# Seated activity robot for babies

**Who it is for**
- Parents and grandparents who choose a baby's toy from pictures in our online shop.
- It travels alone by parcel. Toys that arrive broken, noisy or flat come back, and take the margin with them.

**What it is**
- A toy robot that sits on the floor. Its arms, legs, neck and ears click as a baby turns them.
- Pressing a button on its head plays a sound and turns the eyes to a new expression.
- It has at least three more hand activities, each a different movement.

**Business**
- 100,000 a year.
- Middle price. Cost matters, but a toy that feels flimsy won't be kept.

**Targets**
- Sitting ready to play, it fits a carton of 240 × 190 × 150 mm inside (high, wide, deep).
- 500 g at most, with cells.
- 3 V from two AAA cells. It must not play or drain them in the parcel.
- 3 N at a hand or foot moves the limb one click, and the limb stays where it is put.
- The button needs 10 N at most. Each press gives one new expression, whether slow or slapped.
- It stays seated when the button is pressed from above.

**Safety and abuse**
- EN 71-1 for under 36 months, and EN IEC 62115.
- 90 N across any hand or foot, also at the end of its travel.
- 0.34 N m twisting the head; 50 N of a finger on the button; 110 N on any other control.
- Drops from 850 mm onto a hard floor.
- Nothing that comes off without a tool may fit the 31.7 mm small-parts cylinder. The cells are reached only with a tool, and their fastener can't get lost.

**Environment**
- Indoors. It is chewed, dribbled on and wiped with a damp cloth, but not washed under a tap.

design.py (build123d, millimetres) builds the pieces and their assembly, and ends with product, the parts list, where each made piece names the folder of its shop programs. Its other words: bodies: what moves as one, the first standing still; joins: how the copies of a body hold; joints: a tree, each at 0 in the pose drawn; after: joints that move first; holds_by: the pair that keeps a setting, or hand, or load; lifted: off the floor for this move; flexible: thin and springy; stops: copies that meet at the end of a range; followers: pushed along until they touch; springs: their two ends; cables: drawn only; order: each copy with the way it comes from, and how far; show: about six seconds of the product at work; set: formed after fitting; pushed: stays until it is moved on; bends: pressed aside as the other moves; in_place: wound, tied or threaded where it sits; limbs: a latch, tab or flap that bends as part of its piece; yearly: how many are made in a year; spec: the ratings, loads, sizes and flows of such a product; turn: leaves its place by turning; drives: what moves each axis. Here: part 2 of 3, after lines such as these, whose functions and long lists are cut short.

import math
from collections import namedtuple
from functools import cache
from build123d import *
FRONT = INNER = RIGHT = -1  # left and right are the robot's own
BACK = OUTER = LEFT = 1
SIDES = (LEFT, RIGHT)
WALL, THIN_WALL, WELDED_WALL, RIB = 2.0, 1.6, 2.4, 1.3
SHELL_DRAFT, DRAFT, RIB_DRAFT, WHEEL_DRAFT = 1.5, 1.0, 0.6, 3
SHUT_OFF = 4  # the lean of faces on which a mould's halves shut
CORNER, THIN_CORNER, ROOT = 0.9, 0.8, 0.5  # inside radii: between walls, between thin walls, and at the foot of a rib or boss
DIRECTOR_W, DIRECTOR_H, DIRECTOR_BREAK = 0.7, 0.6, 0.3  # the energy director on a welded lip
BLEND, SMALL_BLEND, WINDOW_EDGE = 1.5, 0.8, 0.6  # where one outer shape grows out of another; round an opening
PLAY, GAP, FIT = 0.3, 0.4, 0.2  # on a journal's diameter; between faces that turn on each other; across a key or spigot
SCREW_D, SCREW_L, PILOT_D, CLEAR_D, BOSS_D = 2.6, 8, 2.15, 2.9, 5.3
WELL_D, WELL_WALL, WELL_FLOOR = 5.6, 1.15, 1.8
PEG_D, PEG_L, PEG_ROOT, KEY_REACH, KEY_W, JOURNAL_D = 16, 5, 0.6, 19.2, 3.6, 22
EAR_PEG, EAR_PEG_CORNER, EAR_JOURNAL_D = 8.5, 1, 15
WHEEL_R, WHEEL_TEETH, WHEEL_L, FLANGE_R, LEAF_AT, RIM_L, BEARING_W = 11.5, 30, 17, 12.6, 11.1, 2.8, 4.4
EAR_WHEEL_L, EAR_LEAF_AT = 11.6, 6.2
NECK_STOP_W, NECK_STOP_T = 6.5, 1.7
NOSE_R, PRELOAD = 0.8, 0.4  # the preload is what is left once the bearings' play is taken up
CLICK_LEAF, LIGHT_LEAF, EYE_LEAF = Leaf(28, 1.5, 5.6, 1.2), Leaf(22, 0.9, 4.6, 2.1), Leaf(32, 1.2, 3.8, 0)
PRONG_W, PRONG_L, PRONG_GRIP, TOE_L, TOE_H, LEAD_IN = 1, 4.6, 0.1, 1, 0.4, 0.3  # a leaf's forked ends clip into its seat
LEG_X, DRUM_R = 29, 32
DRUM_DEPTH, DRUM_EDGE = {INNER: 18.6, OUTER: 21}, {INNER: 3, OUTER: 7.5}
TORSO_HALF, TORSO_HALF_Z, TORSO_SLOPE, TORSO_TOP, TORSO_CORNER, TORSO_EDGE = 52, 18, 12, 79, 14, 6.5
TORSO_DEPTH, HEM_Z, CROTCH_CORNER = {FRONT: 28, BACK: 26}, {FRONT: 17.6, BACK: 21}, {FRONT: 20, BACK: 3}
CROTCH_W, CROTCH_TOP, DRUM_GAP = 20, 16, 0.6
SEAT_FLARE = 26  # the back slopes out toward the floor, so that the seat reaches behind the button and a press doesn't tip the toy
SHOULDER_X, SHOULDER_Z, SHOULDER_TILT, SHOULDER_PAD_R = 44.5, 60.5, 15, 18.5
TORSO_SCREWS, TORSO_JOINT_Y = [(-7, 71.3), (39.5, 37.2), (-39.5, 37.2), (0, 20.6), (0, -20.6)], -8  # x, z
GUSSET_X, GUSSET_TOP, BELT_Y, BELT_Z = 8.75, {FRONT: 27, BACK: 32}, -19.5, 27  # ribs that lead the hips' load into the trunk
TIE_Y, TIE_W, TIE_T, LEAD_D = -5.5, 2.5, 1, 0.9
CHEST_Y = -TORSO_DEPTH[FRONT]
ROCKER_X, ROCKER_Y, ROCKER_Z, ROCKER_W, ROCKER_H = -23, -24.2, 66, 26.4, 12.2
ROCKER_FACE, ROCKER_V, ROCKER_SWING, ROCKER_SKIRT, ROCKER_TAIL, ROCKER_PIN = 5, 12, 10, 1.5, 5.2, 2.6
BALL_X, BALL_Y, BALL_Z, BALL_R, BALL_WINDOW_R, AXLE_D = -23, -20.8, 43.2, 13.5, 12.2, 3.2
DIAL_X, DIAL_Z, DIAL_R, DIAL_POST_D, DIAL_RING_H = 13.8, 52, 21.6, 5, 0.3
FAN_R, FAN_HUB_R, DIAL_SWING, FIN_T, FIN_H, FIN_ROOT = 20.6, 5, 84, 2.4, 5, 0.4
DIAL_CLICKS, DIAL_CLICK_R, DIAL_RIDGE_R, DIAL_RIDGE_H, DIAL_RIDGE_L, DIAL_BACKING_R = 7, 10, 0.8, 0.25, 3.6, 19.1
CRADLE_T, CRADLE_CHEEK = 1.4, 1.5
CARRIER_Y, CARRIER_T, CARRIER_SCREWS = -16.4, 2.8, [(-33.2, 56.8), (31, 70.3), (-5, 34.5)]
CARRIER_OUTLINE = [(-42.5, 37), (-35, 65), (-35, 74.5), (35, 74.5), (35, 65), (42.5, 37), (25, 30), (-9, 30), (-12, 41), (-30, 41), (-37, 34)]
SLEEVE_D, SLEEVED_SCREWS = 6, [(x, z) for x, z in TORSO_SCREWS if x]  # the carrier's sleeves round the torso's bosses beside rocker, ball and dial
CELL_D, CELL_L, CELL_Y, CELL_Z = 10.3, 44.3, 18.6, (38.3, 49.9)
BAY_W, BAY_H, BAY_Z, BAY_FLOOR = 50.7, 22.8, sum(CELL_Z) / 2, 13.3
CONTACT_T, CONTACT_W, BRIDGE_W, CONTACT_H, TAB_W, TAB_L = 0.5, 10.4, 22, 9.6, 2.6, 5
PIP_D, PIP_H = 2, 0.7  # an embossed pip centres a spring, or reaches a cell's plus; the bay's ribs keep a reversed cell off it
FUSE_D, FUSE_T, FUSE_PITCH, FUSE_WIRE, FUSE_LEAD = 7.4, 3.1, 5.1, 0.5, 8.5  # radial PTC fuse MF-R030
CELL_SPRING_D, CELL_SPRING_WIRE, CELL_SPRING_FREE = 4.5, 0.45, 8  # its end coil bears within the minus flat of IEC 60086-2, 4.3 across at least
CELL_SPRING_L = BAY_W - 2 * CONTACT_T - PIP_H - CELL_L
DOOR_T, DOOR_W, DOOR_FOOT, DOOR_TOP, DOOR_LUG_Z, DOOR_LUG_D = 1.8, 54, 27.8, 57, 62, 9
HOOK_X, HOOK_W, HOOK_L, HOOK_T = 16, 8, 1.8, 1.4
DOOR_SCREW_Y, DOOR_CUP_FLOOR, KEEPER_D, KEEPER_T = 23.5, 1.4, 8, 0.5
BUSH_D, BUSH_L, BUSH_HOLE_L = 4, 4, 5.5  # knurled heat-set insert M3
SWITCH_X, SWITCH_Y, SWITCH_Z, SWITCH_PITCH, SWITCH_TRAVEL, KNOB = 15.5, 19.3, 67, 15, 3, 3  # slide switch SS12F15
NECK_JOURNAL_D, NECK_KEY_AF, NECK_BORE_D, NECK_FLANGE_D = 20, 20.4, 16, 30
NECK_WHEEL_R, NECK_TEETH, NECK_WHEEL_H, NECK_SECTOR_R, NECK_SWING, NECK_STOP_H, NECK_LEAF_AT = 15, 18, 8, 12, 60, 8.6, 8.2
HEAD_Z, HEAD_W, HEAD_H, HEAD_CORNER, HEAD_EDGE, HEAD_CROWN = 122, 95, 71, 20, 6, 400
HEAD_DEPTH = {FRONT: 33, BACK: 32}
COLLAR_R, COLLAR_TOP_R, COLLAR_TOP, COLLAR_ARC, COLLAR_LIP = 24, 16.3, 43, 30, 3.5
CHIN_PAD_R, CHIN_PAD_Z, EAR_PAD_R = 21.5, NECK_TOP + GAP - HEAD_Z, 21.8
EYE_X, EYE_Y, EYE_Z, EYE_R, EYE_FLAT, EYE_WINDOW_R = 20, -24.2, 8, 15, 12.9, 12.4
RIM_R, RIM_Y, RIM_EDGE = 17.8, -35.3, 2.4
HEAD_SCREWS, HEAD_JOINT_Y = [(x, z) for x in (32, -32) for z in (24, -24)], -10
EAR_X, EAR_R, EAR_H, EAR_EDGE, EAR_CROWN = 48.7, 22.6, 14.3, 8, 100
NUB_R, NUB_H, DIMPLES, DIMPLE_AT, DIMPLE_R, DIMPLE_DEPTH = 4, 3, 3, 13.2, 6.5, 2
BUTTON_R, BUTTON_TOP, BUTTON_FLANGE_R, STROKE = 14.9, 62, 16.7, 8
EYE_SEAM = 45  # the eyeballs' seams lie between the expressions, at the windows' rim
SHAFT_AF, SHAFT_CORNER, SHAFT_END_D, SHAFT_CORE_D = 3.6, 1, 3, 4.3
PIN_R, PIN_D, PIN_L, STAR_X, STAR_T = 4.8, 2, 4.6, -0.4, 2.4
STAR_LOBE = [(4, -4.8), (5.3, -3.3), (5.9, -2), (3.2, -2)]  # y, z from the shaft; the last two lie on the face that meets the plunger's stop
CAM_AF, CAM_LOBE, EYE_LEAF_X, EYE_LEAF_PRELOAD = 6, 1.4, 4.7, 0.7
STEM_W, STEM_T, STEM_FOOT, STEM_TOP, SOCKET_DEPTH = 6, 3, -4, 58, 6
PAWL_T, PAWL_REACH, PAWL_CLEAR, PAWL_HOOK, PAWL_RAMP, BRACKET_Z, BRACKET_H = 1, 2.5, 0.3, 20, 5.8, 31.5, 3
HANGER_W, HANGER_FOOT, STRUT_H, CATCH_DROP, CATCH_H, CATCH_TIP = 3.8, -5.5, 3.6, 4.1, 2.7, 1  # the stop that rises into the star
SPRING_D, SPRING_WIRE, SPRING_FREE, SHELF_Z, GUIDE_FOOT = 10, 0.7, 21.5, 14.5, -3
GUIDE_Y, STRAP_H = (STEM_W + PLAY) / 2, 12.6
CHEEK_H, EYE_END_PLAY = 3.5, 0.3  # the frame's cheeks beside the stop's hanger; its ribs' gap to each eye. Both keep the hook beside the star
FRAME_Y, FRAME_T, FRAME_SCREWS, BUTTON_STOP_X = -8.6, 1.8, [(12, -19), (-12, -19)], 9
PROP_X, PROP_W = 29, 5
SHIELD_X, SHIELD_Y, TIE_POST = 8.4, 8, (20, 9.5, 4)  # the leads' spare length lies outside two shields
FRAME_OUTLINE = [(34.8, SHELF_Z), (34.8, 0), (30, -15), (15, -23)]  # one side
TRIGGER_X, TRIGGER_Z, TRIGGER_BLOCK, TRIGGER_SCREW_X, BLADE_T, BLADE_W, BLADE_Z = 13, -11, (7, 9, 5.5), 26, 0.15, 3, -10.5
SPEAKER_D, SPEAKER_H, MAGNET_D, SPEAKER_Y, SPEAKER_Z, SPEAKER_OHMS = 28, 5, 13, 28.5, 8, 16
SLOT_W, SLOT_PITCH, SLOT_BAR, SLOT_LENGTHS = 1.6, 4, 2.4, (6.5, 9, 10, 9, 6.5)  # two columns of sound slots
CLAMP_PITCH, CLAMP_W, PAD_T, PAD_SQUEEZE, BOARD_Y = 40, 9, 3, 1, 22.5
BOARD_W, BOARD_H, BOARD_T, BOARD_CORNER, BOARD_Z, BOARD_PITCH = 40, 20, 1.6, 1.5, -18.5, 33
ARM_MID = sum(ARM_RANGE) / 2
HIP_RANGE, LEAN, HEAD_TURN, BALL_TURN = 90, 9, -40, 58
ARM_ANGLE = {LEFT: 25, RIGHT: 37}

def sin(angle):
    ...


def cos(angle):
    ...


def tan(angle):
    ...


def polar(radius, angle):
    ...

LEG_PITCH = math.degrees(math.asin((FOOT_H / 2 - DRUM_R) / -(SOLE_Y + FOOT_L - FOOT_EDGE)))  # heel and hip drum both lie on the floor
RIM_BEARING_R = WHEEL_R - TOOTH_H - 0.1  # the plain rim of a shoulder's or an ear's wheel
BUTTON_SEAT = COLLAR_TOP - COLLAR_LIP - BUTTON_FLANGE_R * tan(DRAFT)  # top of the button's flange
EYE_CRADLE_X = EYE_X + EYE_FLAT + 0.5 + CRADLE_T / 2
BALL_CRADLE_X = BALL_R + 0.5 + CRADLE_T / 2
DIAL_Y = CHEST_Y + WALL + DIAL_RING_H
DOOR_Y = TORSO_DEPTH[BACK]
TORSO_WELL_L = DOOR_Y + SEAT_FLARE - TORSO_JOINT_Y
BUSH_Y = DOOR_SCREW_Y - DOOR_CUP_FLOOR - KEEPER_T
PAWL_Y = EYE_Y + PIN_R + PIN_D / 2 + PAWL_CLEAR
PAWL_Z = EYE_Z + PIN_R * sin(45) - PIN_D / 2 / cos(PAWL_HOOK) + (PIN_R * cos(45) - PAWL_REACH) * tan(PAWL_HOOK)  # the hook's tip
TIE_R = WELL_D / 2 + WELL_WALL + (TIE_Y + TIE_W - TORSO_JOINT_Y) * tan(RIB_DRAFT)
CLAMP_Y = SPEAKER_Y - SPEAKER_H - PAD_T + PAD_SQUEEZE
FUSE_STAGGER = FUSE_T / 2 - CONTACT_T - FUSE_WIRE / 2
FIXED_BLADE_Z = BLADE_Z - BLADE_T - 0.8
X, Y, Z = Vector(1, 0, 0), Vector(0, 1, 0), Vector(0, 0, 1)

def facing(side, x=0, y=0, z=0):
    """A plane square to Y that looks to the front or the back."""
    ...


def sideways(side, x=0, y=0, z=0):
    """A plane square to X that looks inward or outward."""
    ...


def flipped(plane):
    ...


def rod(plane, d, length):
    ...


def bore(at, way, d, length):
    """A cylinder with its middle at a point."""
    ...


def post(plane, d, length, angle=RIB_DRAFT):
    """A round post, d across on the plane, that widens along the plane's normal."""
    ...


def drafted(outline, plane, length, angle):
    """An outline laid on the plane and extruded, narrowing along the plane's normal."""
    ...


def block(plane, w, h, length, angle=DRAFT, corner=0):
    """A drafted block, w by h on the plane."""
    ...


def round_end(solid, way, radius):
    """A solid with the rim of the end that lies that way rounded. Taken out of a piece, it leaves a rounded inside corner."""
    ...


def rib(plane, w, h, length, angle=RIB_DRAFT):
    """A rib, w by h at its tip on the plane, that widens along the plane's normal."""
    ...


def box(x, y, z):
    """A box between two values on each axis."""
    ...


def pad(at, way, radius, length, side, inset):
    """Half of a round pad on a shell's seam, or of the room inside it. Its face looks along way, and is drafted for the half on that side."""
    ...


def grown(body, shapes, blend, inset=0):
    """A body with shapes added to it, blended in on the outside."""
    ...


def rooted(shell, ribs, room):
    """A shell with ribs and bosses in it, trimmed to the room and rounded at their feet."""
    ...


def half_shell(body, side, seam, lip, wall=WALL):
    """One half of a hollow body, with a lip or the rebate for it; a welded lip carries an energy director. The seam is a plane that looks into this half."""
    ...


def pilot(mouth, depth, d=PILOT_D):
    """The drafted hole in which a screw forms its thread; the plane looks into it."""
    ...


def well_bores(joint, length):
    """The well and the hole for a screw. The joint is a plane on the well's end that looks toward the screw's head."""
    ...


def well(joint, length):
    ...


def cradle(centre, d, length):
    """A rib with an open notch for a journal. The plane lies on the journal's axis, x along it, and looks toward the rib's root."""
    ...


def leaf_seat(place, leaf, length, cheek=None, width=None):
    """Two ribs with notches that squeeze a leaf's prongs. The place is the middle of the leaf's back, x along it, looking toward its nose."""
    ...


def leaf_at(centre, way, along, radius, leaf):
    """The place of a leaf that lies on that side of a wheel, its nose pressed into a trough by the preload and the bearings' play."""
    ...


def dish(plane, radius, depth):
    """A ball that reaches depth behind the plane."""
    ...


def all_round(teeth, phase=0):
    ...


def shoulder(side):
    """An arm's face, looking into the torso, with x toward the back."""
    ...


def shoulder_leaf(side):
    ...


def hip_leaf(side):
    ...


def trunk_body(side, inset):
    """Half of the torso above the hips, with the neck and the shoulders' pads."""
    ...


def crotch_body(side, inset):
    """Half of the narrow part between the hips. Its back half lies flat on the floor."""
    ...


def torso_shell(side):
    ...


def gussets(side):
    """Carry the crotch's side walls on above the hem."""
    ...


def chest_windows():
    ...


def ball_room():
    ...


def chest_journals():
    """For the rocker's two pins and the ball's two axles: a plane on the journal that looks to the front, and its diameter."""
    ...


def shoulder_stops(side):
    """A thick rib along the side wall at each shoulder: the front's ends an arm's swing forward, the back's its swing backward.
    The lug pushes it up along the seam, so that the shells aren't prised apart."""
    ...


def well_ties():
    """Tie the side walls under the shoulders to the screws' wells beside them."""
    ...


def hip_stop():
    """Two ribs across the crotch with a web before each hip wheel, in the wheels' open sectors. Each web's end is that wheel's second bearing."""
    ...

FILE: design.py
def make_torso_front():
    dial = facing(BACK, DIAL_X, CHEST_Y + WALL, DIAL_Z)
    room = trunk_body(FRONT, WALL / 2) + crotch_body(FRONT, WALL / 2)
    bosses = [post(facing(FRONT, x, y, z), BOSS_D, TORSO_DEPTH[FRONT]) for screws, y in ((TORSO_SCREWS, TORSO_JOINT_Y), (CARRIER_SCREWS, CARRIER_Y)) for x, z in screws]
    with BuildPart() as torso:
        add(rooted(torso_shell(FRONT), [*bosses, *hip_stop()], room))  # bosses and stop
        add(chest_windows(), mode=Mode.SUBTRACT)
        chamfer(torso.edges(Select.NEW).filter_by_position(Axis.Y, CHEST_Y - WALL, CHEST_Y + WALL / 3), WINDOW_EDGE / 2)
        with BuildPart():
            add([cradle(centre, d, 10) for centre, d in chest_journals()])
            add(rib(facing(FRONT, BALL_X - BALL_CRADLE_X, BALL_Y, BALL_Z - 4.3), CRADLE_T, 3, 10))  # ties a cradle to the boss beside it
            add([*gussets(FRONT), *shoulder_stops(FRONT), rib(facing(FRONT, y=BELT_Y, z=BELT_Z), 2 * TORSO_HALF, RIB, 8)])
            add(room, mode=Mode.INTERSECT)
        add([rod(dial, 2 * FAN_HUB_R - 1, DIAL_RING_H), post(flipped(dial.offset(7)), DIAL_POST_D - 0.15, 7)])
        add(post(dial, DIAL_POST_D - 2.6, 8), mode=Mode.SUBTRACT)
        for screws, top in ((TORSO_SCREWS, TORSO_JOINT_Y), (CARRIER_SCREWS, CARRIER_Y)):
            add([pilot(facing(FRONT, x, top, z), top - CHEST_Y - WALL - (2.5 if z < 0 else 0)) for x, z in screws], mode=Mode.SUBTRACT)
        add([chest_windows(), ball_room()], mode=Mode.SUBTRACT)
    return torso.part


def door_outline(grow):
    with BuildSketch(facing(FRONT, y=DOOR_Y)) as outline:
        with Locations((0, (DOOR_FOOT + DOOR_TOP) / 2)):
            RectangleRounded(DOOR_W + 2 * grow, DOOR_TOP - DOOR_FOOT + 2 * grow, 2 + grow)
        with Locations((0, DOOR_LUG_Z - DOOR_LUG_D / 2)):
            SlotCenterToCenter(DOOR_LUG_D, DOOR_LUG_D + 2 * grow, rotation=90)
    return outline.sketch


def cell_bay():
    """The room for cells, contacts and door, open to the back."""
    mouth, depth = facing(FRONT, y=DOOR_Y - DOOR_T, z=BAY_Z), DOOR_Y - DOOR_T - BAY_FLOOR
    with BuildPart() as bay:
        add(block(mouth, BAY_W - 2 * CONTACT_T + 0.2, BAY_H + 0.2, depth, RIB_DRAFT))
        fillet(bay.edges().filter_by(Axis.X).group_by(Axis.Y)[0], THIN_CORNER)
        with BuildPart(mode=Mode.SUBTRACT):  # ribs that hold the contacts' edges, and one between the cells
            for end, z in [(e, BAY_Z + s * BAY_H / 2) for e in SIDES for s in (1, -1)] + [(RIGHT, BAY_Z)]:
                add(rib(facing(FRONT, end * (BAY_W / 2 - CONTACT_T), mouth.origin.Y - 0.5, z), 2.2, 2.6, depth))
            add(rib(facing(FRONT, 0, CELL_Y - 2, BAY_Z), CELL_L - 6, RIB, depth))
        for end, z, wide in [(LEFT, BAY_Z, BRIDGE_W), *((RIGHT, z, CONTACT_W) for z in CELL_Z)]:
            add(rib(facing(BACK, end * (BAY_W - CONTACT_T - 0.1) / 2, BAY_FLOOR, z), CONTACT_T + 0.1, wide + FIT, depth))
            add(box((end * BAY_W / 2, end * (BAY_W / 2 - 1.8)), (BAY_FLOOR - THIN_WALL - 1, BAY_FLOOR), (z - TAB_W / 2 - PLAY, z + TAB_W / 2 + PLAY)))
        extrude(door_outline(0.2), amount=DOOR_T)
        add(post(facing(BACK, y=BUSH_Y, z=DOOR_LUG_Z), DOOR_LUG_D + FIT, DOOR_Y - DOOR_T - BUSH_Y, DRAFT))
    return bay.part


def hook_windows():
    return [box((s * HOOK_X - HOOK_W / 2 - GAP, s * HOOK_X + HOOK_W / 2 + GAP), (DOOR_Y - 3 * WALL, DOOR_Y - WALL), (DOOR_FOOT - HOOK_L - 1, DOOR_FOOT + 3.2)).fuse(
        box((s * HOOK_X - HOOK_W / 2 - GAP, s * HOOK_X + HOOK_W / 2 + GAP), (DOOR_Y - WALL, DOOR_Y - DOOR_T), (DOOR_FOOT - 0.2, DOOR_FOOT + 3.2))) for s in SIDES]


def torso_wells():
    return [cut for x, z in TORSO_SCREWS for cut in well_bores(facing(BACK, x, TORSO_JOINT_Y, z), TORSO_WELL_L)]


def make_torso_back():
    """With the cell bay, the on/off switch's slot, the shoulders' rear stops and the seats of four click leaves."""
    bush = facing(FRONT, y=BUSH_Y, z=DOOR_LUG_Z)
    bush_foot = flipped(bush.offset(BUSH_HOLE_L + RIB))
    switch = [facing(BACK, SWITCH_X + s * SWITCH_PITCH / 2, SWITCH_Y + 0.4, SWITCH_Z) for s in SIDES]
    room = (trunk_body(BACK, WALL / 2) + crotch_body(BACK, WALL / 2) + box((-CROTCH_W / 2 + 3, CROTCH_W / 2 - 3), (TORSO_JOINT_Y, 0), (-DRUM_R + 3, DRUM_R))
            + box((-TORSO_HALF + 7, TORSO_HALF - 7), (TORSO_JOINT_Y, 0), (DRUM_R, TORSO_TOP - 3)))
    seats = [*(leaf_seat(hip_leaf(side), CLICK_LEAF, 10 + SEAT_FLARE, width=CLICK_LEAF.wide + 3) for side in SIDES), *(leaf_seat(shoulder_leaf(side), CLICK_LEAF, 16) for side in SIDES)]
    wells = [well(facing(BACK, x, TORSO_JOINT_Y, z), TORSO_WELL_L) for x, z in TORSO_SCREWS]
    with BuildPart() as torso:
        add(rooted(torso_shell(BACK), seats, room))
        with BuildPart() as inside:
            add(rib(facing(BACK, y=BAY_FLOOR - THIN_WALL, z=BAY_Z), BAY_W + 2 * THIN_WALL, BAY_H + 2 * THIN_WALL - 0.2, 14))
            fillet(inside.edges().filter_by(Axis.X).group_by(Axis.Y)[0], THIN_CORNER + THIN_WALL)
            extrude(door_outline(THIN_WALL + 0.2), amount=DOOR_T + THIN_WALL)
            fillet(inside.edges(Select.NEW).group_by(Axis.Y)[0], THIN_CORNER)
            add([*gussets(BACK), *shoulder_stops(BACK), *wells, *well_ties()])
            add([post(boss, 4.4, 6) for boss in switch])
            add([post(flipped(bush.offset(THIN_WALL)), DOOR_LUG_D + 2 * THIN_WALL - 0.2, 5.5, DRAFT), post(bush_foot, 2 * BUSH_D, BUSH_HOLE_L)])
            add(rib(Plane(bush_foot.origin - Z * (BUSH_D + 0.5), x_dir=X, z_dir=Y), BUSH_D - 1, 2.6, BUSH_HOLE_L))  # ties the boss to the bay
            add(room, mode=Mode.INTERSECT)
        add([cell_bay(), *hook_windows(), *torso_wells()], mode=Mode.SUBTRACT)
        add([rod(bush, BUSH_D, BUSH_HOLE_L), *(pilot(boss, 5.2, 1.7) for boss in switch)], mode=Mode.SUBTRACT)
        add(block(facing(BACK, SWITCH_X, DOOR_Y - WALL - 1, SWITCH_Z), KNOB + SWITCH_TRAVEL + 2 * GAP, KNOB + 2 * GAP, 2 * WALL, 0), mode=Mode.SUBTRACT)
    return torso.part


def make_cell_door():
    """Two hooks at its foot, and a sunk screw at its top."""
    seat = facing(BACK, y=DOOR_SCREW_Y, z=DOOR_LUG_Z)
    with BuildPart() as door:
        extrude(door_outline(0), amount=DOOR_T)
        add(rod(seat.offset(-DOOR_CUP_FLOOR), DOOR_LUG_D - 0.4, DOOR_Y - DOOR_SCREW_Y))
        add([rod(seat, 6.2, 5), rod(seat.offset(-2), 3.2, 3)], mode=Mode.SUBTRACT)
        for x in (HOOK_X, -HOOK_X):
            across = (x - HOOK_W / 2, x + HOOK_W / 2)
            add(box(across, (DOOR_Y - DOOR_T, DOOR_Y - WALL - 0.1 - HOOK_T), (DOOR_FOOT, DOOR_FOOT + HOOK_T)))
            add(box(across, (DOOR_Y - WALL - 0.1, DOOR_Y - WALL - 0.1 - HOOK_T), (DOOR_FOOT - HOOK_L, DOOR_FOOT)))
    return door.part


def contact_outline(width):
    """A contact plate's corners, with their radii; the bay's floor is y = 0."""
    half = [(TAB_W / 2, -TAB_L, 0.8), (TAB_W / 2, 0, 0.3), (width / 2, 0, 0.8), (width / 2, CONTACT_H, 0.8)]
    return half + [(-x, y, radius) for x, y, radius in half[::-1]]


CONTACT = contact_outline(CONTACT_W), [(0, CELL_Y - BAY_FLOOR)]  # outline, pips
BRIDGE = contact_outline(BRIDGE_W), [(z - BAY_Z, CELL_Y - BAY_FLOOR) for z in CELL_Z]


def contact_blank(corners, pips):
    with BuildPart() as plate:
        with BuildSketch() as outline:
            Polygon(*(c[:2] for c in corners), align=None)
            for x, y, radius in corners:
                fillet(outline.vertices().sort_by_distance((x, y, 0))[0], radius)
        extrude(amount=CONTACT_T)
        for level, mode in ((CONTACT_T, Mode.ADD), (0, Mode.SUBTRACT)):
            add([Solid.make_cone(PIP_D / 2 + PIP_H, PIP_D / 2, PIP_H, Plane((*pip, level))) for pip in pips], mode=mode)
    return plate.part


def fitted_contact(corners, pips):
    """The tab passes through the bay's floor and is bent over behind it."""
    blank, crease, arc = contact_blank(corners, pips), Axis((0, -THIN_WALL, 0), X), math.pi * CONTACT_T / 4
    with BuildPart() as tip:
        add(blank)
        split(bisect_by=Plane.XZ.offset(THIN_WALL + arc), keep=Keep.TOP)
    with BuildPart() as contact:
        add(blank)
        split(bisect_by=Plane.XZ.offset(THIN_WALL), keep=Keep.BOTTOM)
        revolve(contact.faces().sort_by(Axis.Y)[0], axis=crease, revolution_arc=90)
        add(tip.part.moved(Pos(0, arc, 0)).rotate(crease, 90))
    return contact.part


def make_cell_contact():
    return fitted_contact(*CONTACT)


def make_cell_bridge():
    """Joins the two cells in series."""
    return fitted_contact(*BRIDGE)


def coil(outer, wire, length):
    with BuildPart() as spring:
        with BuildSketch():
            Circle(outer / 2)
            Circle(outer / 2 - wire, mode=Mode.SUBTRACT)
        extrude(amount=length)
    return spring.part


def make_cell_spring():
    return coil(CELL_SPRING_D, CELL_SPRING_WIRE, CELL_SPRING_L)


# ---------------------------------------------------------------- chest activities

def make_rocker():
    """Its pins lie along y, and its face looks along +z."""
    wide, high, rise = ROCKER_W - 1.2, ROCKER_H - 0.4, ROCKER_W * tan(ROCKER_V)

    def hollow(level):
        with BuildPart() as vee:
            with BuildSketch(Plane.XZ):
                Polygon((0, level), (ROCKER_W, level + rise), (-ROCKER_W, level + rise), align=None)
            extrude(amount=ROCKER_H, both=True)
        return vee.part

    with BuildPart() as rocker:
        add(block(Plane.XY, wide, high, ROCKER_FACE + 4, 4, high / 2 - 0.1))
        add(hollow(ROCKER_FACE), mode=Mode.SUBTRACT)
        fillet([e for e in rocker.edges() if e.bounding_box().min.Z > ROCKER_FACE - 0.01 and e.bounding_box().max.Z > ROCKER_FACE + 0.01], 0.8)
        add(block(flipped(Plane.XY), wide, high, ROCKER_SKIRT, DRAFT, high / 2 - 0.1))
        add(bore((0, 0, 0), Y, ROCKER_PIN, ROCKER_H + 2 * CRADLE_T + 1))
        with BuildPart(mode=Mode.SUBTRACT):
            add(block(Plane.XY.offset(-ROCKER_SKIRT), wide - 2 * THIN_WALL + 0.2, high - 2 * THIN_WALL + 0.2, ROCKER_FACE + 4, 4, high / 2 - THIN_WALL))
            add(hollow(ROCKER_FACE - THIN_WALL), mode=Mode.SUBTRACT)
        # a tail that snaps over the leaf's nose
        add(rib(Plane.XY.offset(NOSE_R - ROCKER_TAIL), 2 * NOSE_R, LIGHT_LEAF.wide, ROCKER_TAIL - NOSE_R + ROCKER_FACE - 1))
        add(bore((0, 0, NOSE_R - ROCKER_TAIL), Y, 2 * NOSE_R, LIGHT_LEAF.wide))
    return rocker.part


@cache
def ball_body(side, inset):
    with BuildPart() as ball:
        add(Solid.make_sphere(BALL_R - inset, facing(side), 0, 90))
    return ball.part


def ball_half(side):
    with BuildPart() as ball:
        add(half_shell(ball_body, side, facing(side), lip=side == FRONT, wall=WELDED_WALL))
        with BuildPart():  # half of each stub axle
            add([rod(sideways(s, s * (BALL_R - 0.7)), AXLE_D, CRADLE_T + 1.4) for s in SIDES])
            split(bisect_by=facing(side), keep=Keep.TOP)
    return ball.part


def make_ball_blue():
    return ball_half(FRONT)


def make_ball_red():
    return ball_half(BACK)


def make_dial():
    """Its face is z = 0; a fin stands out through each fan window."""
    back = flipped(Plane.XY.offset(-THIN_WALL))
    with BuildPart() as dial:
        add(block(Plane(((FAN_R + FAN_HUB_R) / 2, 0, 0)), FAN_R - FAN_HUB_R - 1, FIN_T, FIN_H, DRAFT))
        fillet(dial.edges().group_by(Axis.Z)[-1], 0.9)
        mirror(about=Plane.YZ)
        add(rod(back.offset(-THIN_WALL), 2 * DIAL_R, THIN_WALL))
        fillet(dial.edges().filter_by(GeomType.LINE).filter_by_position(Axis.Z, -0.01, 0.01), FIN_ROOT)
        # hub and click ridges
        add(post(Plane.XY.offset(DIAL_Y - CARRIER_Y + GAP), DIAL_POST_D + 2.8, CARRIER_Y - DIAL_Y - GAP - 1))
        fillet(dial.edges(Select.NEW), THIN_CORNER)
        for k in range(DIAL_CLICKS + 2):
            way = Vector(polar(1, DIAL_SWING * ((k - 0.5) / DIAL_CLICKS - 0.5)))
            add(bore(back.offset(DIAL_RIDGE_H - DIAL_RIDGE_R).origin + way * (DIAL_CLICK_R + GAP), way, 2 * DIAL_RIDGE_R, DIAL_RIDGE_L))
        add(post(Plane.XY.offset(DIAL_Y - CARRIER_Y), DIAL_POST_D + 0.1, CARRIER_Y - DIAL_Y + 1), mode=Mode.SUBTRACT)
    return dial.part


def rocker_leaf():
    return facing(FRONT, ROCKER_X, ROCKER_Y + ROCKER_TAIL - 0.7 + LIGHT_LEAF.nose + LIGHT_LEAF.thick, ROCKER_Z)


def dial_leaf():
    return facing(FRONT, DIAL_X, DIAL_Y + THIN_WALL - PRELOAD + LIGHT_LEAF.nose + LIGHT_LEAF.thick, DIAL_Z + DIAL_CLICK_R)


def shoulder_bearings():
    """Two pads on the carrier's back, opposite the shoulders' leaves, on which the wheels' rims run."""
    tips = [shoulder(side).offset(WHEEL_L - RIM_L / 2).origin - Y * (RIM_BEARING_R + PLAY / 2) + Z for side in SIDES]
    return [rib(Plane(tip, x_dir=shoulder(side).z_dir, z_dir=-Y), RIB, BEARING_W, tip.Y - CARRIER_Y - CARRIER_T) for side, tip in zip(SIDES, tips)]


def sleeve_ends():
    """The ends of the carrier's three sleeves, looking to the front. A push on rocker, ball or dial lands them on the ends of the back's wells."""
    return [facing(FRONT, x, TORSO_JOINT_Y - FIT, z) for x, z in SLEEVED_SCREWS]


def make_chest_carrier():
    """Closes the cradles of rocker and ball, keeps the dial on its post and backs its rim, and carries two leaves and the shoulders' second bearings."""
    rocker_stop = ROCKER_Y + ROCKER_SKIRT / cos(ROCKER_SWING) + (LIGHT_LEAF.span + RIB) / 2 * tan(ROCKER_SWING)
    sleeve_l = TORSO_JOINT_Y - FIT - CARRIER_Y - CARRIER_T
    with BuildPart() as carrier:
        with BuildSketch(facing(FRONT, y=CARRIER_Y)) as plate:
            Polygon(*CARRIER_OUTLINE[::-1], align=None)
            fillet(plate.vertices(), 2)
            with Locations((BALL_X, BALL_Z)):
                Circle(BALL_R - PLAY, mode=Mode.SUBTRACT)
            with Locations((ROCKER_X, ROCKER_Z)):
                Rectangle(LIGHT_LEAF.span - 2 * RIB, LIGHT_LEAF.wide + 2 * PLAY, mode=Mode.SUBTRACT)
            with Locations(*SLEEVED_SCREWS):
                Circle(SLEEVE_D / 2 + WELL_WALL + sleeve_l * tan(RIB_DRAFT))
            with Locations(*CARRIER_SCREWS):
                Circle(CLEAR_D / 2, mode=Mode.SUBTRACT)
        extrude(amount=CARRIER_T, dir=Y)
        for end in sleeve_ends():
            add(post(end, SLEEVE_D + 2 * WELL_WALL, sleeve_l))
            add(post(end, SLEEVE_D, sleeve_l + CARRIER_T), mode=Mode.SUBTRACT)
        add([rod(facing(BACK, x, CARRIER_Y + WELL_FLOOR, z), WELL_D, CARRIER_T) for x, z in CARRIER_SCREWS], mode=Mode.SUBTRACT)
        for centre, d in chest_journals():
            tip = flipped(centre).offset((d + PLAY) / 2)
            add(rib(tip, CRADLE_T - 0.2, d + 1, CARRIER_Y - tip.origin.Y))
        add(leaf_seat(rocker_leaf(), LIGHT_LEAF, CARRIER_Y - rocker_stop, rocker_leaf().origin.Y - rocker_stop))
        add(leaf_seat(dial_leaf(), LIGHT_LEAF, CARRIER_Y - dial_leaf().origin.Y + 2))
        backing = facing(BACK, DIAL_X, DIAL_Y + THIN_WALL + GAP, DIAL_Z)
        with BuildPart():  # a finger that pokes the dial lands it on this ring
            add(post(backing, 2 * (DIAL_BACKING_R + RIB), CARRIER_Y - backing.origin.Y))
            add(post(backing, 2 * DIAL_BACKING_R, CARRIER_Y - backing.origin.Y, -RIB_DRAFT), mode=Mode.SUBTRACT)
        add(shoulder_bearings())
    return carrier.part


# ---------------------------------------------------------------- head

@cache
def head_body(side, inset):
    top = COLLAR_TOP - inset * COLLAR_LIP / WALL
    with BuildLine() as slope:
        arc = RadiusArc((COLLAR_TOP_R, COLLAR_TOP), (COLLAR_R, HEAD_H / 2), COLLAR_ARC)
    with BuildPart() as collar:
        with BuildSketch(Plane((0, 0, 0), x_dir=Y * -side, z_dir=X * -side)):
            with Locations(arc.arc_center):
                Circle(COLLAR_ARC - inset)
            with Locations((0, HEAD_H / 2 - 2 * WALL)):
                Rectangle(2 * COLLAR_R, HEAD_H, align=Align.MIN, mode=Mode.INTERSECT)
        revolve(axis=Axis.Z)
        split(bisect_by=Plane((0, 0, top), z_dir=Z + Y * (side * tan(DRAFT))), keep=Keep.BOTTOM)
        split(bisect_by=facing(side), keep=Keep.TOP)
    with BuildPart() as head:
        add(block(facing(side), HEAD_W - 2 * inset, HEAD_H - 2 * inset, HEAD_DEPTH[side] + 1, SHELL_DRAFT, HEAD_CORNER - inset))
        with Locations(Y * (side * (HEAD_DEPTH[side] - HEAD_CROWN))):
            Sphere(HEAD_CROWN - inset, mode=Mode.INTERSECT)
        fillet(head.faces().filter_by(GeomType.SPHERE).edges(), HEAD_EDGE - inset)
        add([pad(X * (s * (EAR_X - GAP)), X * s, EAR_PAD_R, 8, side, inset) for s in SIDES])
    with BuildPart() as rims:
        add([post(facing(BACK, s * EYE_X, RIM_Y + inset, EYE_Z), 2 * (RIM_R - inset) - 0.6, 8, 4) for s in SIDES])
        fillet(rims.faces().group_by(Axis.Y)[0].edges(), RIM_EDGE - inset)
    chin = pad((0, 0, CHIN_PAD_Z), -Z, CHIN_PAD_R, 8, side, inset)
    return grown(head.part, [collar.part, chin, *(rims.solids() if side == FRONT else [])], SMALL_BLEND, inset)


def head_bores():
    """Seats that the two halves close round: button, neck and ears."""
    return [rod(Plane.XY.offset(COLLAR_TOP - COLLAR_LIP - 1), 2 * (BUTTON_R + PLAY), 8), bore((0, 0, CHIN_PAD_Z), Z, NECK_JOURNAL_D + PLAY, 6),
            *(bore(X * (s * (EAR_X - 1)), X, EAR_JOURNAL_D + PLAY, 6) for s in SIDES)]


def button_stops(side):
    """Two ribs that the button's flange lands on, so that a blow passes neither pawl nor switch."""
    top = BUTTON_SEAT - THIN_WALL - STROKE
    reach = math.sqrt(BUTTON_FLANGE_R ** 2 - (BUTTON_STOP_X - RIB / 2) ** 2)
    with BuildPart() as stops:
        for x in (BUTTON_STOP_X, -BUTTON_STOP_X):
            add(rib(facing(side, x, side * (reach - 4), top - 2.55), RIB, 5, HEAD_DEPTH[side]))
            add(rib(facing(side, x, side * (reach + 1), top + 5), RIB + 0.2, 12, HEAD_DEPTH[side]))
    return stops.part


def neck_stop():
    """Two ribs on the chin's floor and a roof over them, in the neck wheel's open sector. The roof's end is the wheel's second bearing."""
    tip, wide = NECK_SECTOR_R + PLAY / 2, NECK_STOP_W - 0.06
    return [*(rib(facing(BACK, s * (wide - NECK_STOP_T) / 2, tip, CHIN_PAD_Z + NECK_STOP_H / 2), NECK_STOP_T, NECK_STOP_H, 19) for s in SIDES),
            rib(facing(BACK, 0, tip, CHIN_PAD_Z + NECK_STOP_H - RIB / 2), wide - NECK_STOP_T, RIB, 19)]


def frame_props():
    """Two crosses behind the eye frame. An eye that is pushed in lands on the frame, and the frame on these."""
    tips = [facing(BACK, s * PROP_X, FRAME_Y + FRAME_T + FIT, EYE_Z) for s in SIDES]
    return [rib(tip, *size, HEAD_DEPTH[BACK] - FRAME_Y) for tip in tips for size in ((PROP_W, RIB), (RIB, PROP_W))]


def neck_leaf():
    return leaf_at((0, 0, CHIN_PAD_Z + NECK_LEAF_AT), -Y, X, NECK_WHEEL_R, CLICK_LEAF)


def ear_leaf(side):
    return leaf_at(X * (side * (EAR_X - EAR_LEAF_AT)), Y, Z, WHEEL_R, LIGHT_LEAF)


def eye_leaf():
    return Plane((EYE_LEAF_X, EYE_Y - CAM_AF / 2 + EYE_LEAF_PRELOAD - EYE_LEAF.thick, EYE_Z), x_dir=Z, z_dir=Y)


def make_head_front():
    bosses = [post(facing(FRONT, x, y, z), BOSS_D, 25) for screws, y in ((HEAD_SCREWS, HEAD_JOINT_Y), (FRAME_SCREWS, FRAME_Y)) for x, z in screws]
    with BuildPart() as head:
        add(rooted(half_shell(head_body, FRONT, facing(FRONT), lip=True), bosses, head_body(FRONT, WALL / 2)))  # bosses
        add([rod(facing(BACK, s * EYE_X, RIM_Y, EYE_Z), 2 * EYE_WINDOW_R, 2 * WALL) for s in SIDES], mode=Mode.SUBTRACT)
        fillet([e for e in head.edges().filter_by(GeomType.CIRCLE).group_by(Axis.Y)[0] if abs(e.radius - EYE_WINDOW_R) < 0.01], 1)
        add(head_bores(), mode=Mode.SUBTRACT)
        with BuildPart():
            add([cradle(facing(FRONT, s * EYE_CRADLE_X, EYE_Y, EYE_Z), SHAFT_END_D, 13) for s in SIDES])
            add([leaf_seat(eye_leaf(), EYE_LEAF, 6, EYE_LEAF.thick + LEAD_IN), leaf_seat(neck_leaf(), CLICK_LEAF, 19, width=10), button_stops(FRONT)])
            add([rib(facing(FRONT, s * (EAR_X - EAR_WHEEL_L + RIM_L / 2), -RIM_BEARING_R - PLAY / 2), RIB, BEARING_W, 22) for s in SIDES])  # the ears' second bearings
            add(head_body(FRONT, WALL / 2), mode=Mode.INTERSECT)
        for screws, top in ((HEAD_SCREWS, HEAD_JOINT_Y), (FRAME_SCREWS, FRAME_Y)):
            add([pilot(facing(FRONT, x, top, z), top + crown(FRONT, x, z) - WALL) for x, z in screws], mode=Mode.SUBTRACT)
    return head.part


def crown(side, x, z):
    """How far the head's crowned face lies from the seam."""
    return HEAD_DEPTH[side] - (x * x + z * z) / (2 * HEAD_CROWN)


def head_wells():
    return [cut for x, z in HEAD_SCREWS for cut in well_bores(facing(BACK, x, HEAD_JOINT_Y, z), 42)]


CLAMP_SCREWS = [(s * CLAMP_PITCH / 2, SPEAKER_Z) for s in SIDES]
BOARD_SCREWS = [(s * BOARD_PITCH / 2, BOARD_Z) for s in SIDES]


def make_head_back():
    """With the sound slots, and seats for speaker, board and the ears' leaves."""
    speaker = facing(BACK, 0, SPEAKER_Y, SPEAKER_Z)
    bosses = [facing(BACK, x, y, z) for y, screws in ((CLAMP_Y, CLAMP_SCREWS), (BOARD_Y, BOARD_SCREWS)) for x, z in screws]
    with BuildPart() as head:
        add(half_shell(head_body, BACK, facing(BACK), lip=False))
        add(head_bores(), mode=Mode.SUBTRACT)
        with BuildPart():
            add(rod(speaker.offset(-2.2), SPEAKER_D + 0.4 + 2 * RIB, 6))
            add([rod(flipped(speaker), SPEAKER_D + 0.4, 3), rod(speaker, SPEAKER_D - 1.6, 6)], mode=Mode.SUBTRACT)
            add([well(facing(BACK, x, HEAD_JOINT_Y, z), 42) for x, z in HEAD_SCREWS])
            add([post(boss, BOSS_D, 11) for boss in bosses])
            add([*(leaf_seat(ear_leaf(side), LIGHT_LEAF, 20, width=9) for side in SIDES), button_stops(BACK)])
            add([*neck_stop(), *frame_props()])
            add(head_body(BACK, WALL / 2) + block(facing(FRONT), HEAD_W - 10, HEAD_H - 10, -HEAD_JOINT_Y, 0), mode=Mode.INTERSECT)
        add(head_wells(), mode=Mode.SUBTRACT)
        add([pilot(boss, HEAD_DEPTH[BACK] - WALL - 0.3 - boss.origin.Y) for boss in bosses], mode=Mode.SUBTRACT)
        with BuildSketch(speaker):
            for row, length in enumerate(SLOT_LENGTHS):
                with Locations((0, (row - len(SLOT_LENGTHS) // 2) * SLOT_PITCH)), GridLocations(length + SLOT_BAR, 0, 2, 1):
                    Rectangle(length, SLOT_W)
        extrude(amount=6, mode=Mode.SUBTRACT)
    return head.part


def ear_body(inset):
    with BuildPart() as ear:
        with BuildSketch(Plane.XZ) as outline:
            Polygon((0, 0), (EAR_R - inset, 0), (EAR_R - inset - EAR_H * tan(SHELL_DRAFT), EAR_H + 1), (0, EAR_H + 1), align=None)
            with Locations((0, EAR_H - EAR_CROWN)):
                Circle(EAR_CROWN - inset, mode=Mode.INTERSECT)
            fillet(outline.vertices().sort_by_distance((EAR_R, EAR_H, 0))[0], EAR_EDGE - inset)
        revolve(axis=Axis.Z)
        for k in range(DIMPLES):
            at = (*polar(DIMPLE_AT, 180 + k * 360 / DIMPLES), EAR_H - DIMPLE_AT ** 2 / (2 * EAR_CROWN))
            add(dish(Plane(at), DIMPLE_R + inset, DIMPLE_DEPTH + inset), mode=Mode.SUBTRACT)
    return ear.part


def make_ear():
    """Its rim is z = 0. A post inside has four ribs, which fit the corners of its wheel's socket."""
    foot, height, narrow = Plane.XY.offset(-PEG_L), PEG_L + EAR_H - WALL / 2, EAR_PEG - 2 * PEG_L * tan(RIB_DRAFT)
    with BuildPart() as ear:
        add(grown(ear_body(0), Solid.make_sphere(NUB_R, Plane.XY.offset(EAR_H + NUB_H - NUB_R), 0, 90), SMALL_BLEND))
        add(ear_body(WALL), mode=Mode.SUBTRACT)
        with BuildPart() as peg:
            add([rib(foot.rotated((0, 0, turn)), EAR_JOURNAL_D, THIN_WALL, height) for turn in (45, -45)])
            add(post(foot, BOSS_D, height))
            fillet([e for e in peg.edges(Select.NEW) if e.length > PEG_L], THIN_CORNER)
            wide = narrow + 2 * height * tan(RIB_DRAFT)
            add(block(flipped(foot.offset(height)), wide, wide, height, RIB_DRAFT, EAR_PEG_CORNER + 0.15), mode=Mode.INTERSECT)
        fillet(ear.edges(Select.NEW), ROOT)
        add(pilot(foot, PEG_L + EAR_H + NUB_H - WALL - 0.5), mode=Mode.SUBTRACT)
    return ear.part

def make_button():
    """The underside of its flange is z = 0."""
    height = BUTTON_TOP - BUTTON_SEAT + THIN_WALL
    socket = Plane.XY.offset(height - BUTTON_TOP + STEM_TOP - SOCKET_DEPTH)

    def dome(inset):
        radius = BUTTON_R - inset
        with BuildPart() as solid:
            add(post(flipped(Plane.XY.offset(height - BUTTON_R)), 2 * radius, height - BUTTON_R))
            add(Solid.make_sphere(radius, Plane.XY.offset(height - BUTTON_R), 0, 90))
        return solid.part

    with BuildPart() as button:
        add([dome(0), rod(Plane.XY, 2 * BUTTON_FLANGE_R, THIN_WALL)])
        add(dome(WALL), mode=Mode.SUBTRACT)
        with BuildPart():  # socket for the plunger
            add(rib(socket, STEM_T + 2 * RIB, STEM_W + 2 * RIB, 10))
            add(dome(WALL / 2), mode=Mode.INTERSECT)
        add(block(socket, STEM_T + 0.04, STEM_W + 0.04, SOCKET_DEPTH, RIB_DRAFT), mode=Mode.SUBTRACT)
    return button.part


# ---------------------------------------------------------------- eye mechanism

def make_plunger():
    """Stem, bracket, a springy hook and a rigid stop. The hook slips down past a pin, and the spring lifts it and the pin, so that no hand's force passes it.
    Its seat slopes, so that the pin draws it in. At the top the stop stands before the star's next lobe, backed by the frame."""
    nose, foot, throat = EYE_Y + PAWL_REACH, PAWL_Z - PAWL_RAMP, PAWL_Z - (PAWL_Y - EYE_Y - PAWL_REACH) * tan(PAWL_HOOK)
    back, face, top = FRAME_Y - FIT, EYE_Y + STAR_LOBE[-1][1] + PLAY, EYE_Z - CATCH_DROP
    hanger, strut = back - HANGER_W, top - CATCH_H
    with BuildPart() as plunger:
        with BuildSketch(Plane.YZ.offset(-STEM_T / 2)) as outline:
            with Locations((0, STEM_FOOT)):
                Rectangle(STEM_W, STEM_TOP - STEM_FOOT, align=(Align.CENTER, Align.MIN))
            chamfer(outline.vertices(), 0.6)
            with Locations((PAWL_Y, BRACKET_Z)):
                Rectangle(SPRING_D / 2 + 0.5 - PAWL_Y, BRACKET_H, align=Align.MIN)
            Polygon((face, top), (face, strut - STRUT_H), (hanger, HANGER_FOOT), (back - 0.6, HANGER_FOOT), (back, HANGER_FOOT + 0.6), (back, BRACKET_Z), (hanger, BRACKET_Z),
                    (hanger, strut), (face + CATCH_TIP + CATCH_H, strut), (face + CATCH_TIP, top), align=None)
            fillet([outline.vertices().sort_by_distance((*corner, 0))[0] for corner in ((hanger, strut), (back, BRACKET_Z))], 1)
        extrude(amount=STEM_T)
        with BuildSketch(Plane.YZ.offset(-STEM_T / 2)) as hook:  # beside the stop, over the pins
            Polygon((nose, PAWL_Z), (nose, PAWL_Z - 0.5), (PAWL_Y, foot), (PAWL_Y + PAWL_T, foot), (PAWL_Y + PAWL_T, BRACKET_Z), (hanger, BRACKET_Z), (hanger, BRACKET_Z + BRACKET_H),
                    (PAWL_Y, BRACKET_Z + BRACKET_H), (PAWL_Y, throat), align=None)
            fillet([hook.vertices().sort_by_distance((*corner, 0))[0] for corner in ((PAWL_Y, throat), (PAWL_Y + PAWL_T, BRACKET_Z))], 0.8)
        extrude(amount=-STEM_T)
    return plunger.part


def make_return_spring():
    return coil(SPRING_D, SPRING_WIRE, BRACKET_Z - SHELF_Z)


def make_eye_shaft():
    """Along x: between the eyes a four-lobed star, with a pin on each lobe at one side and a cam at the other."""
    inner = EYE_X - EYE_FLAT - 0.1
    pins, cam = sideways(RIGHT, STAR_X), sideways(LEFT, STAR_X + STAR_T)
    with BuildSketch() as lobes:
        for turn in (45, -45):
            SlotCenterToCenter((CAM_AF - CAM_LOBE) / cos(45), CAM_LOBE, rotation=turn)
    with BuildPart() as shaft:
        with BuildSketch(Plane.YZ.offset(STAR_X)):
            Polygon(*(Vector(corner).rotate(Axis.Z, turn) for turn in all_round(4) for corner in STAR_LOBE), align=None)
        extrude(amount=STAR_T)
        add([post(sideways(RIGHT, STAR_X, *polar(PIN_R, turn)), PIN_D, PIN_L, -RIB_DRAFT) for turn in all_round(4, 45)])
        add([post(flipped(pins.offset(inner + STAR_X)), SHAFT_CORE_D, inner + STAR_X), drafted(lobes.sketch, cam, inner - cam.origin.X, RIB_DRAFT)])
        for side, root in ((RIGHT, inner), (LEFT, cam.origin.X)):
            af = SHAFT_AF + 2 * (inner - root) * tan(RIB_DRAFT)
            add(block(sideways(side, side * root).rotated((EYE_SEAM, 0, 0)), af, af, EYE_X + EYE_FLAT - root, RIB_DRAFT, SHAFT_CORNER))
            add(post(sideways(side, side * (EYE_X + EYE_FLAT)), SHAFT_END_D, CRADLE_T + 1, -RIB_DRAFT))
    return shaft.part


@cache
def eyeball_body(side, inset):
    with BuildPart() as ball:
        add(Solid.make_sphere(EYE_R - inset, Plane((0, 0, 0), x_dir=Z, z_dir=Y * side), 0, 90))
        add(block(facing(side), 2 * (EYE_FLAT - inset), 4 * EYE_R, 2 * EYE_R), mode=Mode.INTERSECT)
    return ball.part


def eyeball_key():
    """It narrows with the shaft, toward +x."""
    af = SHAFT_AF + FIT / 2 + 2 * (EYE_R - EYE_FLAT) * tan(RIB_DRAFT)
    return block(sideways(LEFT, -EYE_R), af, af, 2 * EYE_R, RIB_DRAFT)


def eyeball_half(side):
    with BuildPart() as ball:
        add(half_shell(eyeball_body, side, facing(side), lip=side == FRONT, wall=WELDED_WALL))
        add(eyeball_key(), mode=Mode.SUBTRACT)
        if side == FRONT:  # the energy director ends at the key
            add(eyeball_key().moved(Pos(0, DIRECTOR_H, 0)), mode=Mode.SUBTRACT)
    return ball.part


def make_eyeball_front():
    return eyeball_half(FRONT)


def make_eyeball_back():
    return eyeball_half(BACK)


def guide_wedge():
    """Its slanted faces end the strap behind the plunger's stem, and the two lands in front of it."""
    return rib(facing(FRONT, 0, GUIDE_Y + FRAME_T, (GUIDE_FOOT + SHELF_Z) / 2), SPRING_D, STRAP_H, GUIDE_Y + 2 * FRAME_T - FRAME_Y + CHEEK_H, SHUT_OFF)


def guide_slot(side, y):
    """The plunger's slot, from that depth to the front or the back."""
    return rib(facing(side, 0, y, (GUIDE_FOOT + SHELF_Z) / 2), STEM_T + PLAY, SHELF_Z - GUIDE_FOOT + 2, 14 + CHEEK_H)


def guide_window():
    """The opening in the frame's plate under the strap that closes the plunger's guide."""
    return guide_slot(FRONT, GUIDE_Y) & guide_wedge()


def make_eye_frame():
    """Closes the shaft's cradles, sets the eyes' end play, guides the plunger by stem and hanger, seats its spring, carries the trigger switch and keeps the leads off the plunger."""
    back, middle, rear = FRAME_Y + FRAME_T, (GUIDE_FOOT + SHELF_Z) / 2, GUIDE_Y + FRAME_T
    with BuildSketch(facing(FRONT, y=back)) as outline:
        Polygon(*FRAME_OUTLINE[::-1], *((-x, z) for x, z in FRAME_OUTLINE), align=None)
        fillet(outline.vertices().filter_by_position(Axis.Y, -30, 1), 3)
        with Locations(*FRAME_SCREWS):
            Circle(CLEAR_D / 2, mode=Mode.SUBTRACT)
    with BuildPart() as guide:  # with the spring's shelf
        add(rib(facing(FRONT, 0, rear, middle - 0.5), STEM_T + PLAY + 2 * THIN_WALL, SHELF_Z - GUIDE_FOOT - 1, rear - FRAME_Y))
        add(rib(facing(FRONT, 0, rear, SHELF_Z - FRAME_T / 2 - 0.05), SPRING_D + 1.5, FRAME_T - 0.1, rear - FRAME_Y))
        fillet(guide.edges(Select.NEW).filter_by(lambda e: e.length > GUIDE_Y), THIN_CORNER)
    tip_t = CRADLE_T - 0.2
    tips = [facing(BACK, side * (EYE_X + EYE_FLAT + EYE_END_PLAY + tip_t / 2), EYE_Y + (SHAFT_END_D + PLAY) / 2, EYE_Z) for side in SIDES]
    cheeks = rib(facing(BACK, 0, FRAME_Y - CHEEK_H, middle + 0.5), STEM_T + PLAY + 2 * THIN_WALL, SHELF_Z - GUIDE_FOOT + 1, CHEEK_H + 1)
    ribs = [*(rib(tip, tip_t, SHAFT_END_D + 2 * CRADLE_CHEEK, FRAME_Y - tip.origin.Y + 1) for tip in tips),
            *(rib(facing(FRONT, side * SHIELD_X, SHIELD_Y, middle - 0.5), RIB - 0.2, SHELF_Z - GUIDE_FOOT, SHIELD_Y - FRAME_Y) for side in SIDES),
            post(facing(BACK, TRIGGER_SCREW_X, FRAME_Y - 5, TRIGGER_Z), BOSS_D, 6), well(facing(FRONT, *TIE_POST), TIE_POST[1] - FRAME_Y)]  # the trigger's leads are tied to the last
    plate = grown(block(facing(FRONT, y=back), HEAD_W, HEAD_H, FRAME_T, 0), cheeks, ROOT)
    with BuildPart() as frame:
        add(grown(plate, [guide.part, *ribs], ROOT))
        extrude(outline.sketch, amount=HEAD_H, both=True, mode=Mode.INTERSECT)
        add([guide_window(), guide_slot(FRONT, FRAME_Y), guide_slot(BACK, -GUIDE_Y) - guide_wedge()], mode=Mode.SUBTRACT)
        add(pilot(facing(FRONT, TRIGGER_SCREW_X, back, TRIGGER_Z), 8), mode=Mode.SUBTRACT)
        add(round_end(post(facing(FRONT, *TIE_POST), WELL_D, TIE_POST[1] - back, -RIB_DRAFT), -Y, THIN_CORNER), mode=Mode.SUBTRACT)
        for end in (1, -1):  # two ribs keep the switch from turning
            add(block(facing(BACK, TRIGGER_X + TRIGGER_BLOCK[0] / 2, back, TRIGGER_Z + end * (TRIGGER_BLOCK[2] + RIB + 0.2) / 2), TRIGGER_BLOCK[0], RIB, 2, 0))
    return frame.part


# ---------------------------------------------------------------- sound unit

def make_speaker_clamp():
    """A bar on two bosses, which squeezes a foam pad onto the speaker's magnet."""
    with BuildPart() as clamp:
        with BuildSketch():
            SlotCenterToCenter(CLAMP_PITCH, CLAMP_W)
            with GridLocations(CLAMP_PITCH, 0, 2, 1):
                Circle(CLEAR_D / 2, mode=Mode.SUBTRACT)
        extrude(amount=WELL_FLOOR)
    return clamp.part


def make_sound_board():
    with BuildPart() as board:
        with BuildSketch():
            RectangleRounded(BOARD_W, BOARD_H, BOARD_CORNER)
            with GridLocations(BOARD_PITCH, 0, 2, 1):
                Circle(CLEAR_D / 2, mode=Mode.SUBTRACT)
        extrude(amount=BOARD_T)
    return board.part


# ---------------------------------------------------------------- bought parts

def make_speaker():
    """Its mouth is z = 0."""
    rim = SPEAKER_D / 2
    with BuildPart() as speaker:
        with BuildSketch(Plane.XZ):
            Polygon((0, 0.8), (rim - 1.5, 0.8), (rim - 1.5, 0), (rim, 0), (rim, 2.2), (MAGNET_D / 2, 3), (MAGNET_D / 2, SPEAKER_H), (0, SPEAKER_H), align=None)
        revolve(axis=Axis.Z)
        add([box((x - 1.2, x + 1.2), (-11.5, -8.5), (2, 3.2)) for x in (-3, 3)])
    return speaker.part


def make_trigger_switch():
    """A leaf switch: block, mounting ear, fixed blade with its contact, and two solder tags."""
    wide, deep, high = TRIGGER_BLOCK
    back, end, blade = FRAME_Y + FRAME_T, TRIGGER_X + wide, (-BLADE_W / 2, BLADE_W / 2)
    with BuildPart() as switch:
        add(box((TRIGGER_X, end), (back, back + deep), (TRIGGER_Z - high / 2, TRIGGER_Z + high / 2)))
        add(box((end, TRIGGER_SCREW_X + 3), (back, back + WELL_FLOOR), (TRIGGER_Z - high / 2, TRIGGER_Z + high / 2)))
        add(rod(facing(BACK, TRIGGER_SCREW_X, back, TRIGGER_Z), CLEAR_D, WELL_FLOOR), mode=Mode.SUBTRACT)
        add([box((2.6, end + 2.5), blade, (FIXED_BLADE_Z - BLADE_T, FIXED_BLADE_Z)), box((end, end + 2.5), blade, (BLADE_Z - BLADE_T, BLADE_Z))])
        add(rod(Plane((3.6, 0, FIXED_BLADE_Z)), 1.4, 0.4))
    return switch.part


def make_trigger_blade():
    with BuildPart() as blade:
        add(box((-STEM_T / 2, TRIGGER_X), (-BLADE_W / 2, BLADE_W / 2), (BLADE_Z - BLADE_T, BLADE_Z)))
    return blade.part


def make_power_switch():
    """The underside of its mounting strip is z = 0."""
    with BuildPart() as switch:
        add([box((-9.75, 9.75), (-2.85, 2.85), (0, 0.4)), box((-5.3, 5.3), (-2.85, 2.85), (-5, 0))])
        add([box((x - 0.7, x + 0.7), (-0.2, 0.2), (-8, -5)) for x in (-3, 0, 3)])
        add([bore(X * (s * SWITCH_PITCH / 2), Z, 2.3, 2) for s in SIDES], mode=Mode.SUBTRACT)
        add(block(Plane.XY.offset(-2), KNOB + SWITCH_TRAVEL, KNOB + 0.2, 3, 0), mode=Mode.SUBTRACT)
    return switch.part


def make_power_knob():
    with BuildPart() as knob:
        add(block(Plane.XY.offset(-1.9), KNOB, KNOB, 9.4, 0))
    return knob.part


def make_cable_tie():
    """Binds two leads to a screw well or a post, so that no pull reaches their solder joints."""
    def loop(grow):
        reach, large, small = TIE_R + LEAD_D / 2, TIE_R + grow, LEAD_D + grow
        angle = math.degrees(math.acos((large - small) / reach))
        far, near = Vector(polar(large, angle)), Vector(reach, 0) + polar(small, angle)
        with BuildSketch() as outline:
            with BuildLine():
                ThreePointArc(far, (-large, 0), (far.X, -far.Y))
                Line((far.X, -far.Y), (near.X, -near.Y))
                ThreePointArc((near.X, -near.Y), (reach + small, 0), near)
                Line(near, far)
            make_face()
        return outline.sketch

    with BuildPart() as tie:
        extrude(loop(TIE_T), amount=TIE_W)
        add(box((-2, 2), (TIE_R, TIE_R + 4), (-0.75, TIE_W + 0.75)))
        extrude(loop(0), amount=2 * TIE_W, both=True, mode=Mode.SUBTRACT)
    return tie.part


def turned(*outline):
    """A bought part from its outline of (radius, z)."""
    with BuildPart() as part:
        with BuildSketch(Plane.XZ):
            Polygon(*outline, align=None)
        revolve(axis=Axis.Z)
    return part.part


def pan_screw(d, length, head_d, head_h, point):
    return turned((0, -length), (d / 2 - point / 2, -length), (d / 2, point - length), (d / 2, 0), (head_d / 2, 0), (head_d / 2, head_h * 0.55), (head_d / 3, head_h), (0, head_h))


def make_screw():
    return pan_screw(SCREW_D, SCREW_L, 4.9, 2.16, 2.08)


def make_switch_screw():
    return pan_screw(2, 5, 3.8, 1.66, 1.6)


def make_door_screw():
    return pan_screw(3, 6, 5.6, 2.4, 0.36)


def make_door_bush():
    return turned((1.5, 0), (1.5, -BUSH_L), (BUSH_D / 2, -BUSH_L), (BUSH_D / 2, 0))


def make_screw_keeper():
    """Its bore grips the door screw's thread, so that the screw stays in the open door."""
    return turned((1.5, 0), (KEEPER_D / 2, 0), (KEEPER_D / 2, KEEPER_T), (1.5, KEEPER_T))


def make_speaker_pad():
    return turned((0, 0), (0, -PAD_T), (CLAMP_W / 2, -PAD_T), (CLAMP_W / 2, 0))


def make_fuse():
    """A disc with two leads from its rim."""
    with BuildPart() as fuse:
        Cylinder(FUSE_D / 2, FUSE_T)
        fillet(fuse.edges().filter_by(GeomType.CIRCLE), 0.8)
        add([rod(sideways(-1, 0, s * FUSE_PITCH / 2, s * FUSE_STAGGER), FUSE_WIRE, FUSE_LEAD) for s in SIDES])
    return fuse.part


def make_cell():
    return turned((0, 0), (CELL_D / 2, 0), (CELL_D / 2, CELL_L - 1.2), (1.85, CELL_L - 1.2), (1.85, CELL_L), (0, CELL_L))


# ---------------------------------------------------------------- places

TORSO = Pos(0, 0, DRUM_R) * Rot(-LEAN, 0, 0)
HEAD = TORSO * Pos(0, 0, HEAD_Z) * Rot(0, 0, HEAD_TURN)
LEGS = Pos(0, 0, DRUM_R) * Rot(-LEG_PITCH, 0, 0)
LEG = {side: LEGS * Pos(side * LEG_X, 0, 0) * Rot(0, 90 - side * 90, 0) for side in SIDES}
ARM = {side: TORSO * Pos(side * SHOULDER_X, 0, SHOULDER_Z) * Rot(0, -side * SHOULDER_TILT, 0) * Rot(ARM_ANGLE[side], 0, 0) for side in SIDES}
EAR = {side: HEAD * sideways(side, side * EAR_X).location for side in SIDES}
EAR_WHEEL = {side: HEAD * sideways(-side, side * EAR_X).location for side in SIDES}
HIP_WHEEL = {side: LEGS * Plane(X * (side * (LEG_X - DRUM_DEPTH[INNER])), x_dir=Z - Y, z_dir=X * -side).location for side in SIDES}
SHOULDER_WHEEL = {side: ARM[side] * Plane((0, 0, 0), x_dir=Vector(0, cos(ARM_MID), -sin(ARM_MID)) * -side, z_dir=X * -side).location for side in SIDES}
EYES = HEAD * Pos(0, EYE_Y, EYE_Z)
EYEBALL = {side: EYES * Pos(side * EYE_X, 0, 0) * Rot(-EYE_SEAM, 0, 0) * Rot(0, 90 - side * 90, 0) for side in SIDES}
BALL = TORSO * Pos(BALL_X, BALL_Y, BALL_Z) * Rot(BALL_TURN, 0, 0)
ROCKER = TORSO * facing(FRONT, ROCKER_X, ROCKER_Y, ROCKER_Z).location
DIAL = TORSO * facing(FRONT, DIAL_X, DIAL_Y, DIAL_Z).location
SWITCH = TORSO * facing(BACK, SWITCH_X, SWITCH_Y, SWITCH_Z).location
TIE = TORSO * facing(BACK, TORSO_SCREWS[0][0], TIE_Y, TORSO_SCREWS[0][1]).location
HEAD_TIE = HEAD * Plane(TIE_POST, x_dir=-Z, z_dir=-Y).offset(TIE_Y - TORSO_JOINT_Y).location
BOARD = HEAD * facing(FRONT, 0, BOARD_Y, BOARD_Z).location
CLAMP = HEAD * facing(FRONT, 0, CLAMP_Y, SPEAKER_Z).location
SPEAKER = HEAD * facing(FRONT, 0, SPEAKER_Y, SPEAKER_Z).location
BUSH = TORSO * facing(BACK, y=BUSH_Y, z=DOOR_LUG_Z).location
BAY_END, TAB_X, TAB_Y = BAY_W / 2 - CONTACT_T, -BAY_W / 2 - 2, BAY_FLOOR - THIN_WALL - CONTACT_T
FUSE = TORSO * facing(FRONT, TAB_X + FUSE_LEAD, BAY_FLOOR - THIN_WALL - FUSE_T / 2, CELL_Z[1] + FUSE_PITCH / 2).location


def contact_place(end, z):
    return TORSO * Plane((end * BAY_W / 2, BAY_FLOOR, z), x_dir=Z * end, z_dir=X * -end).location
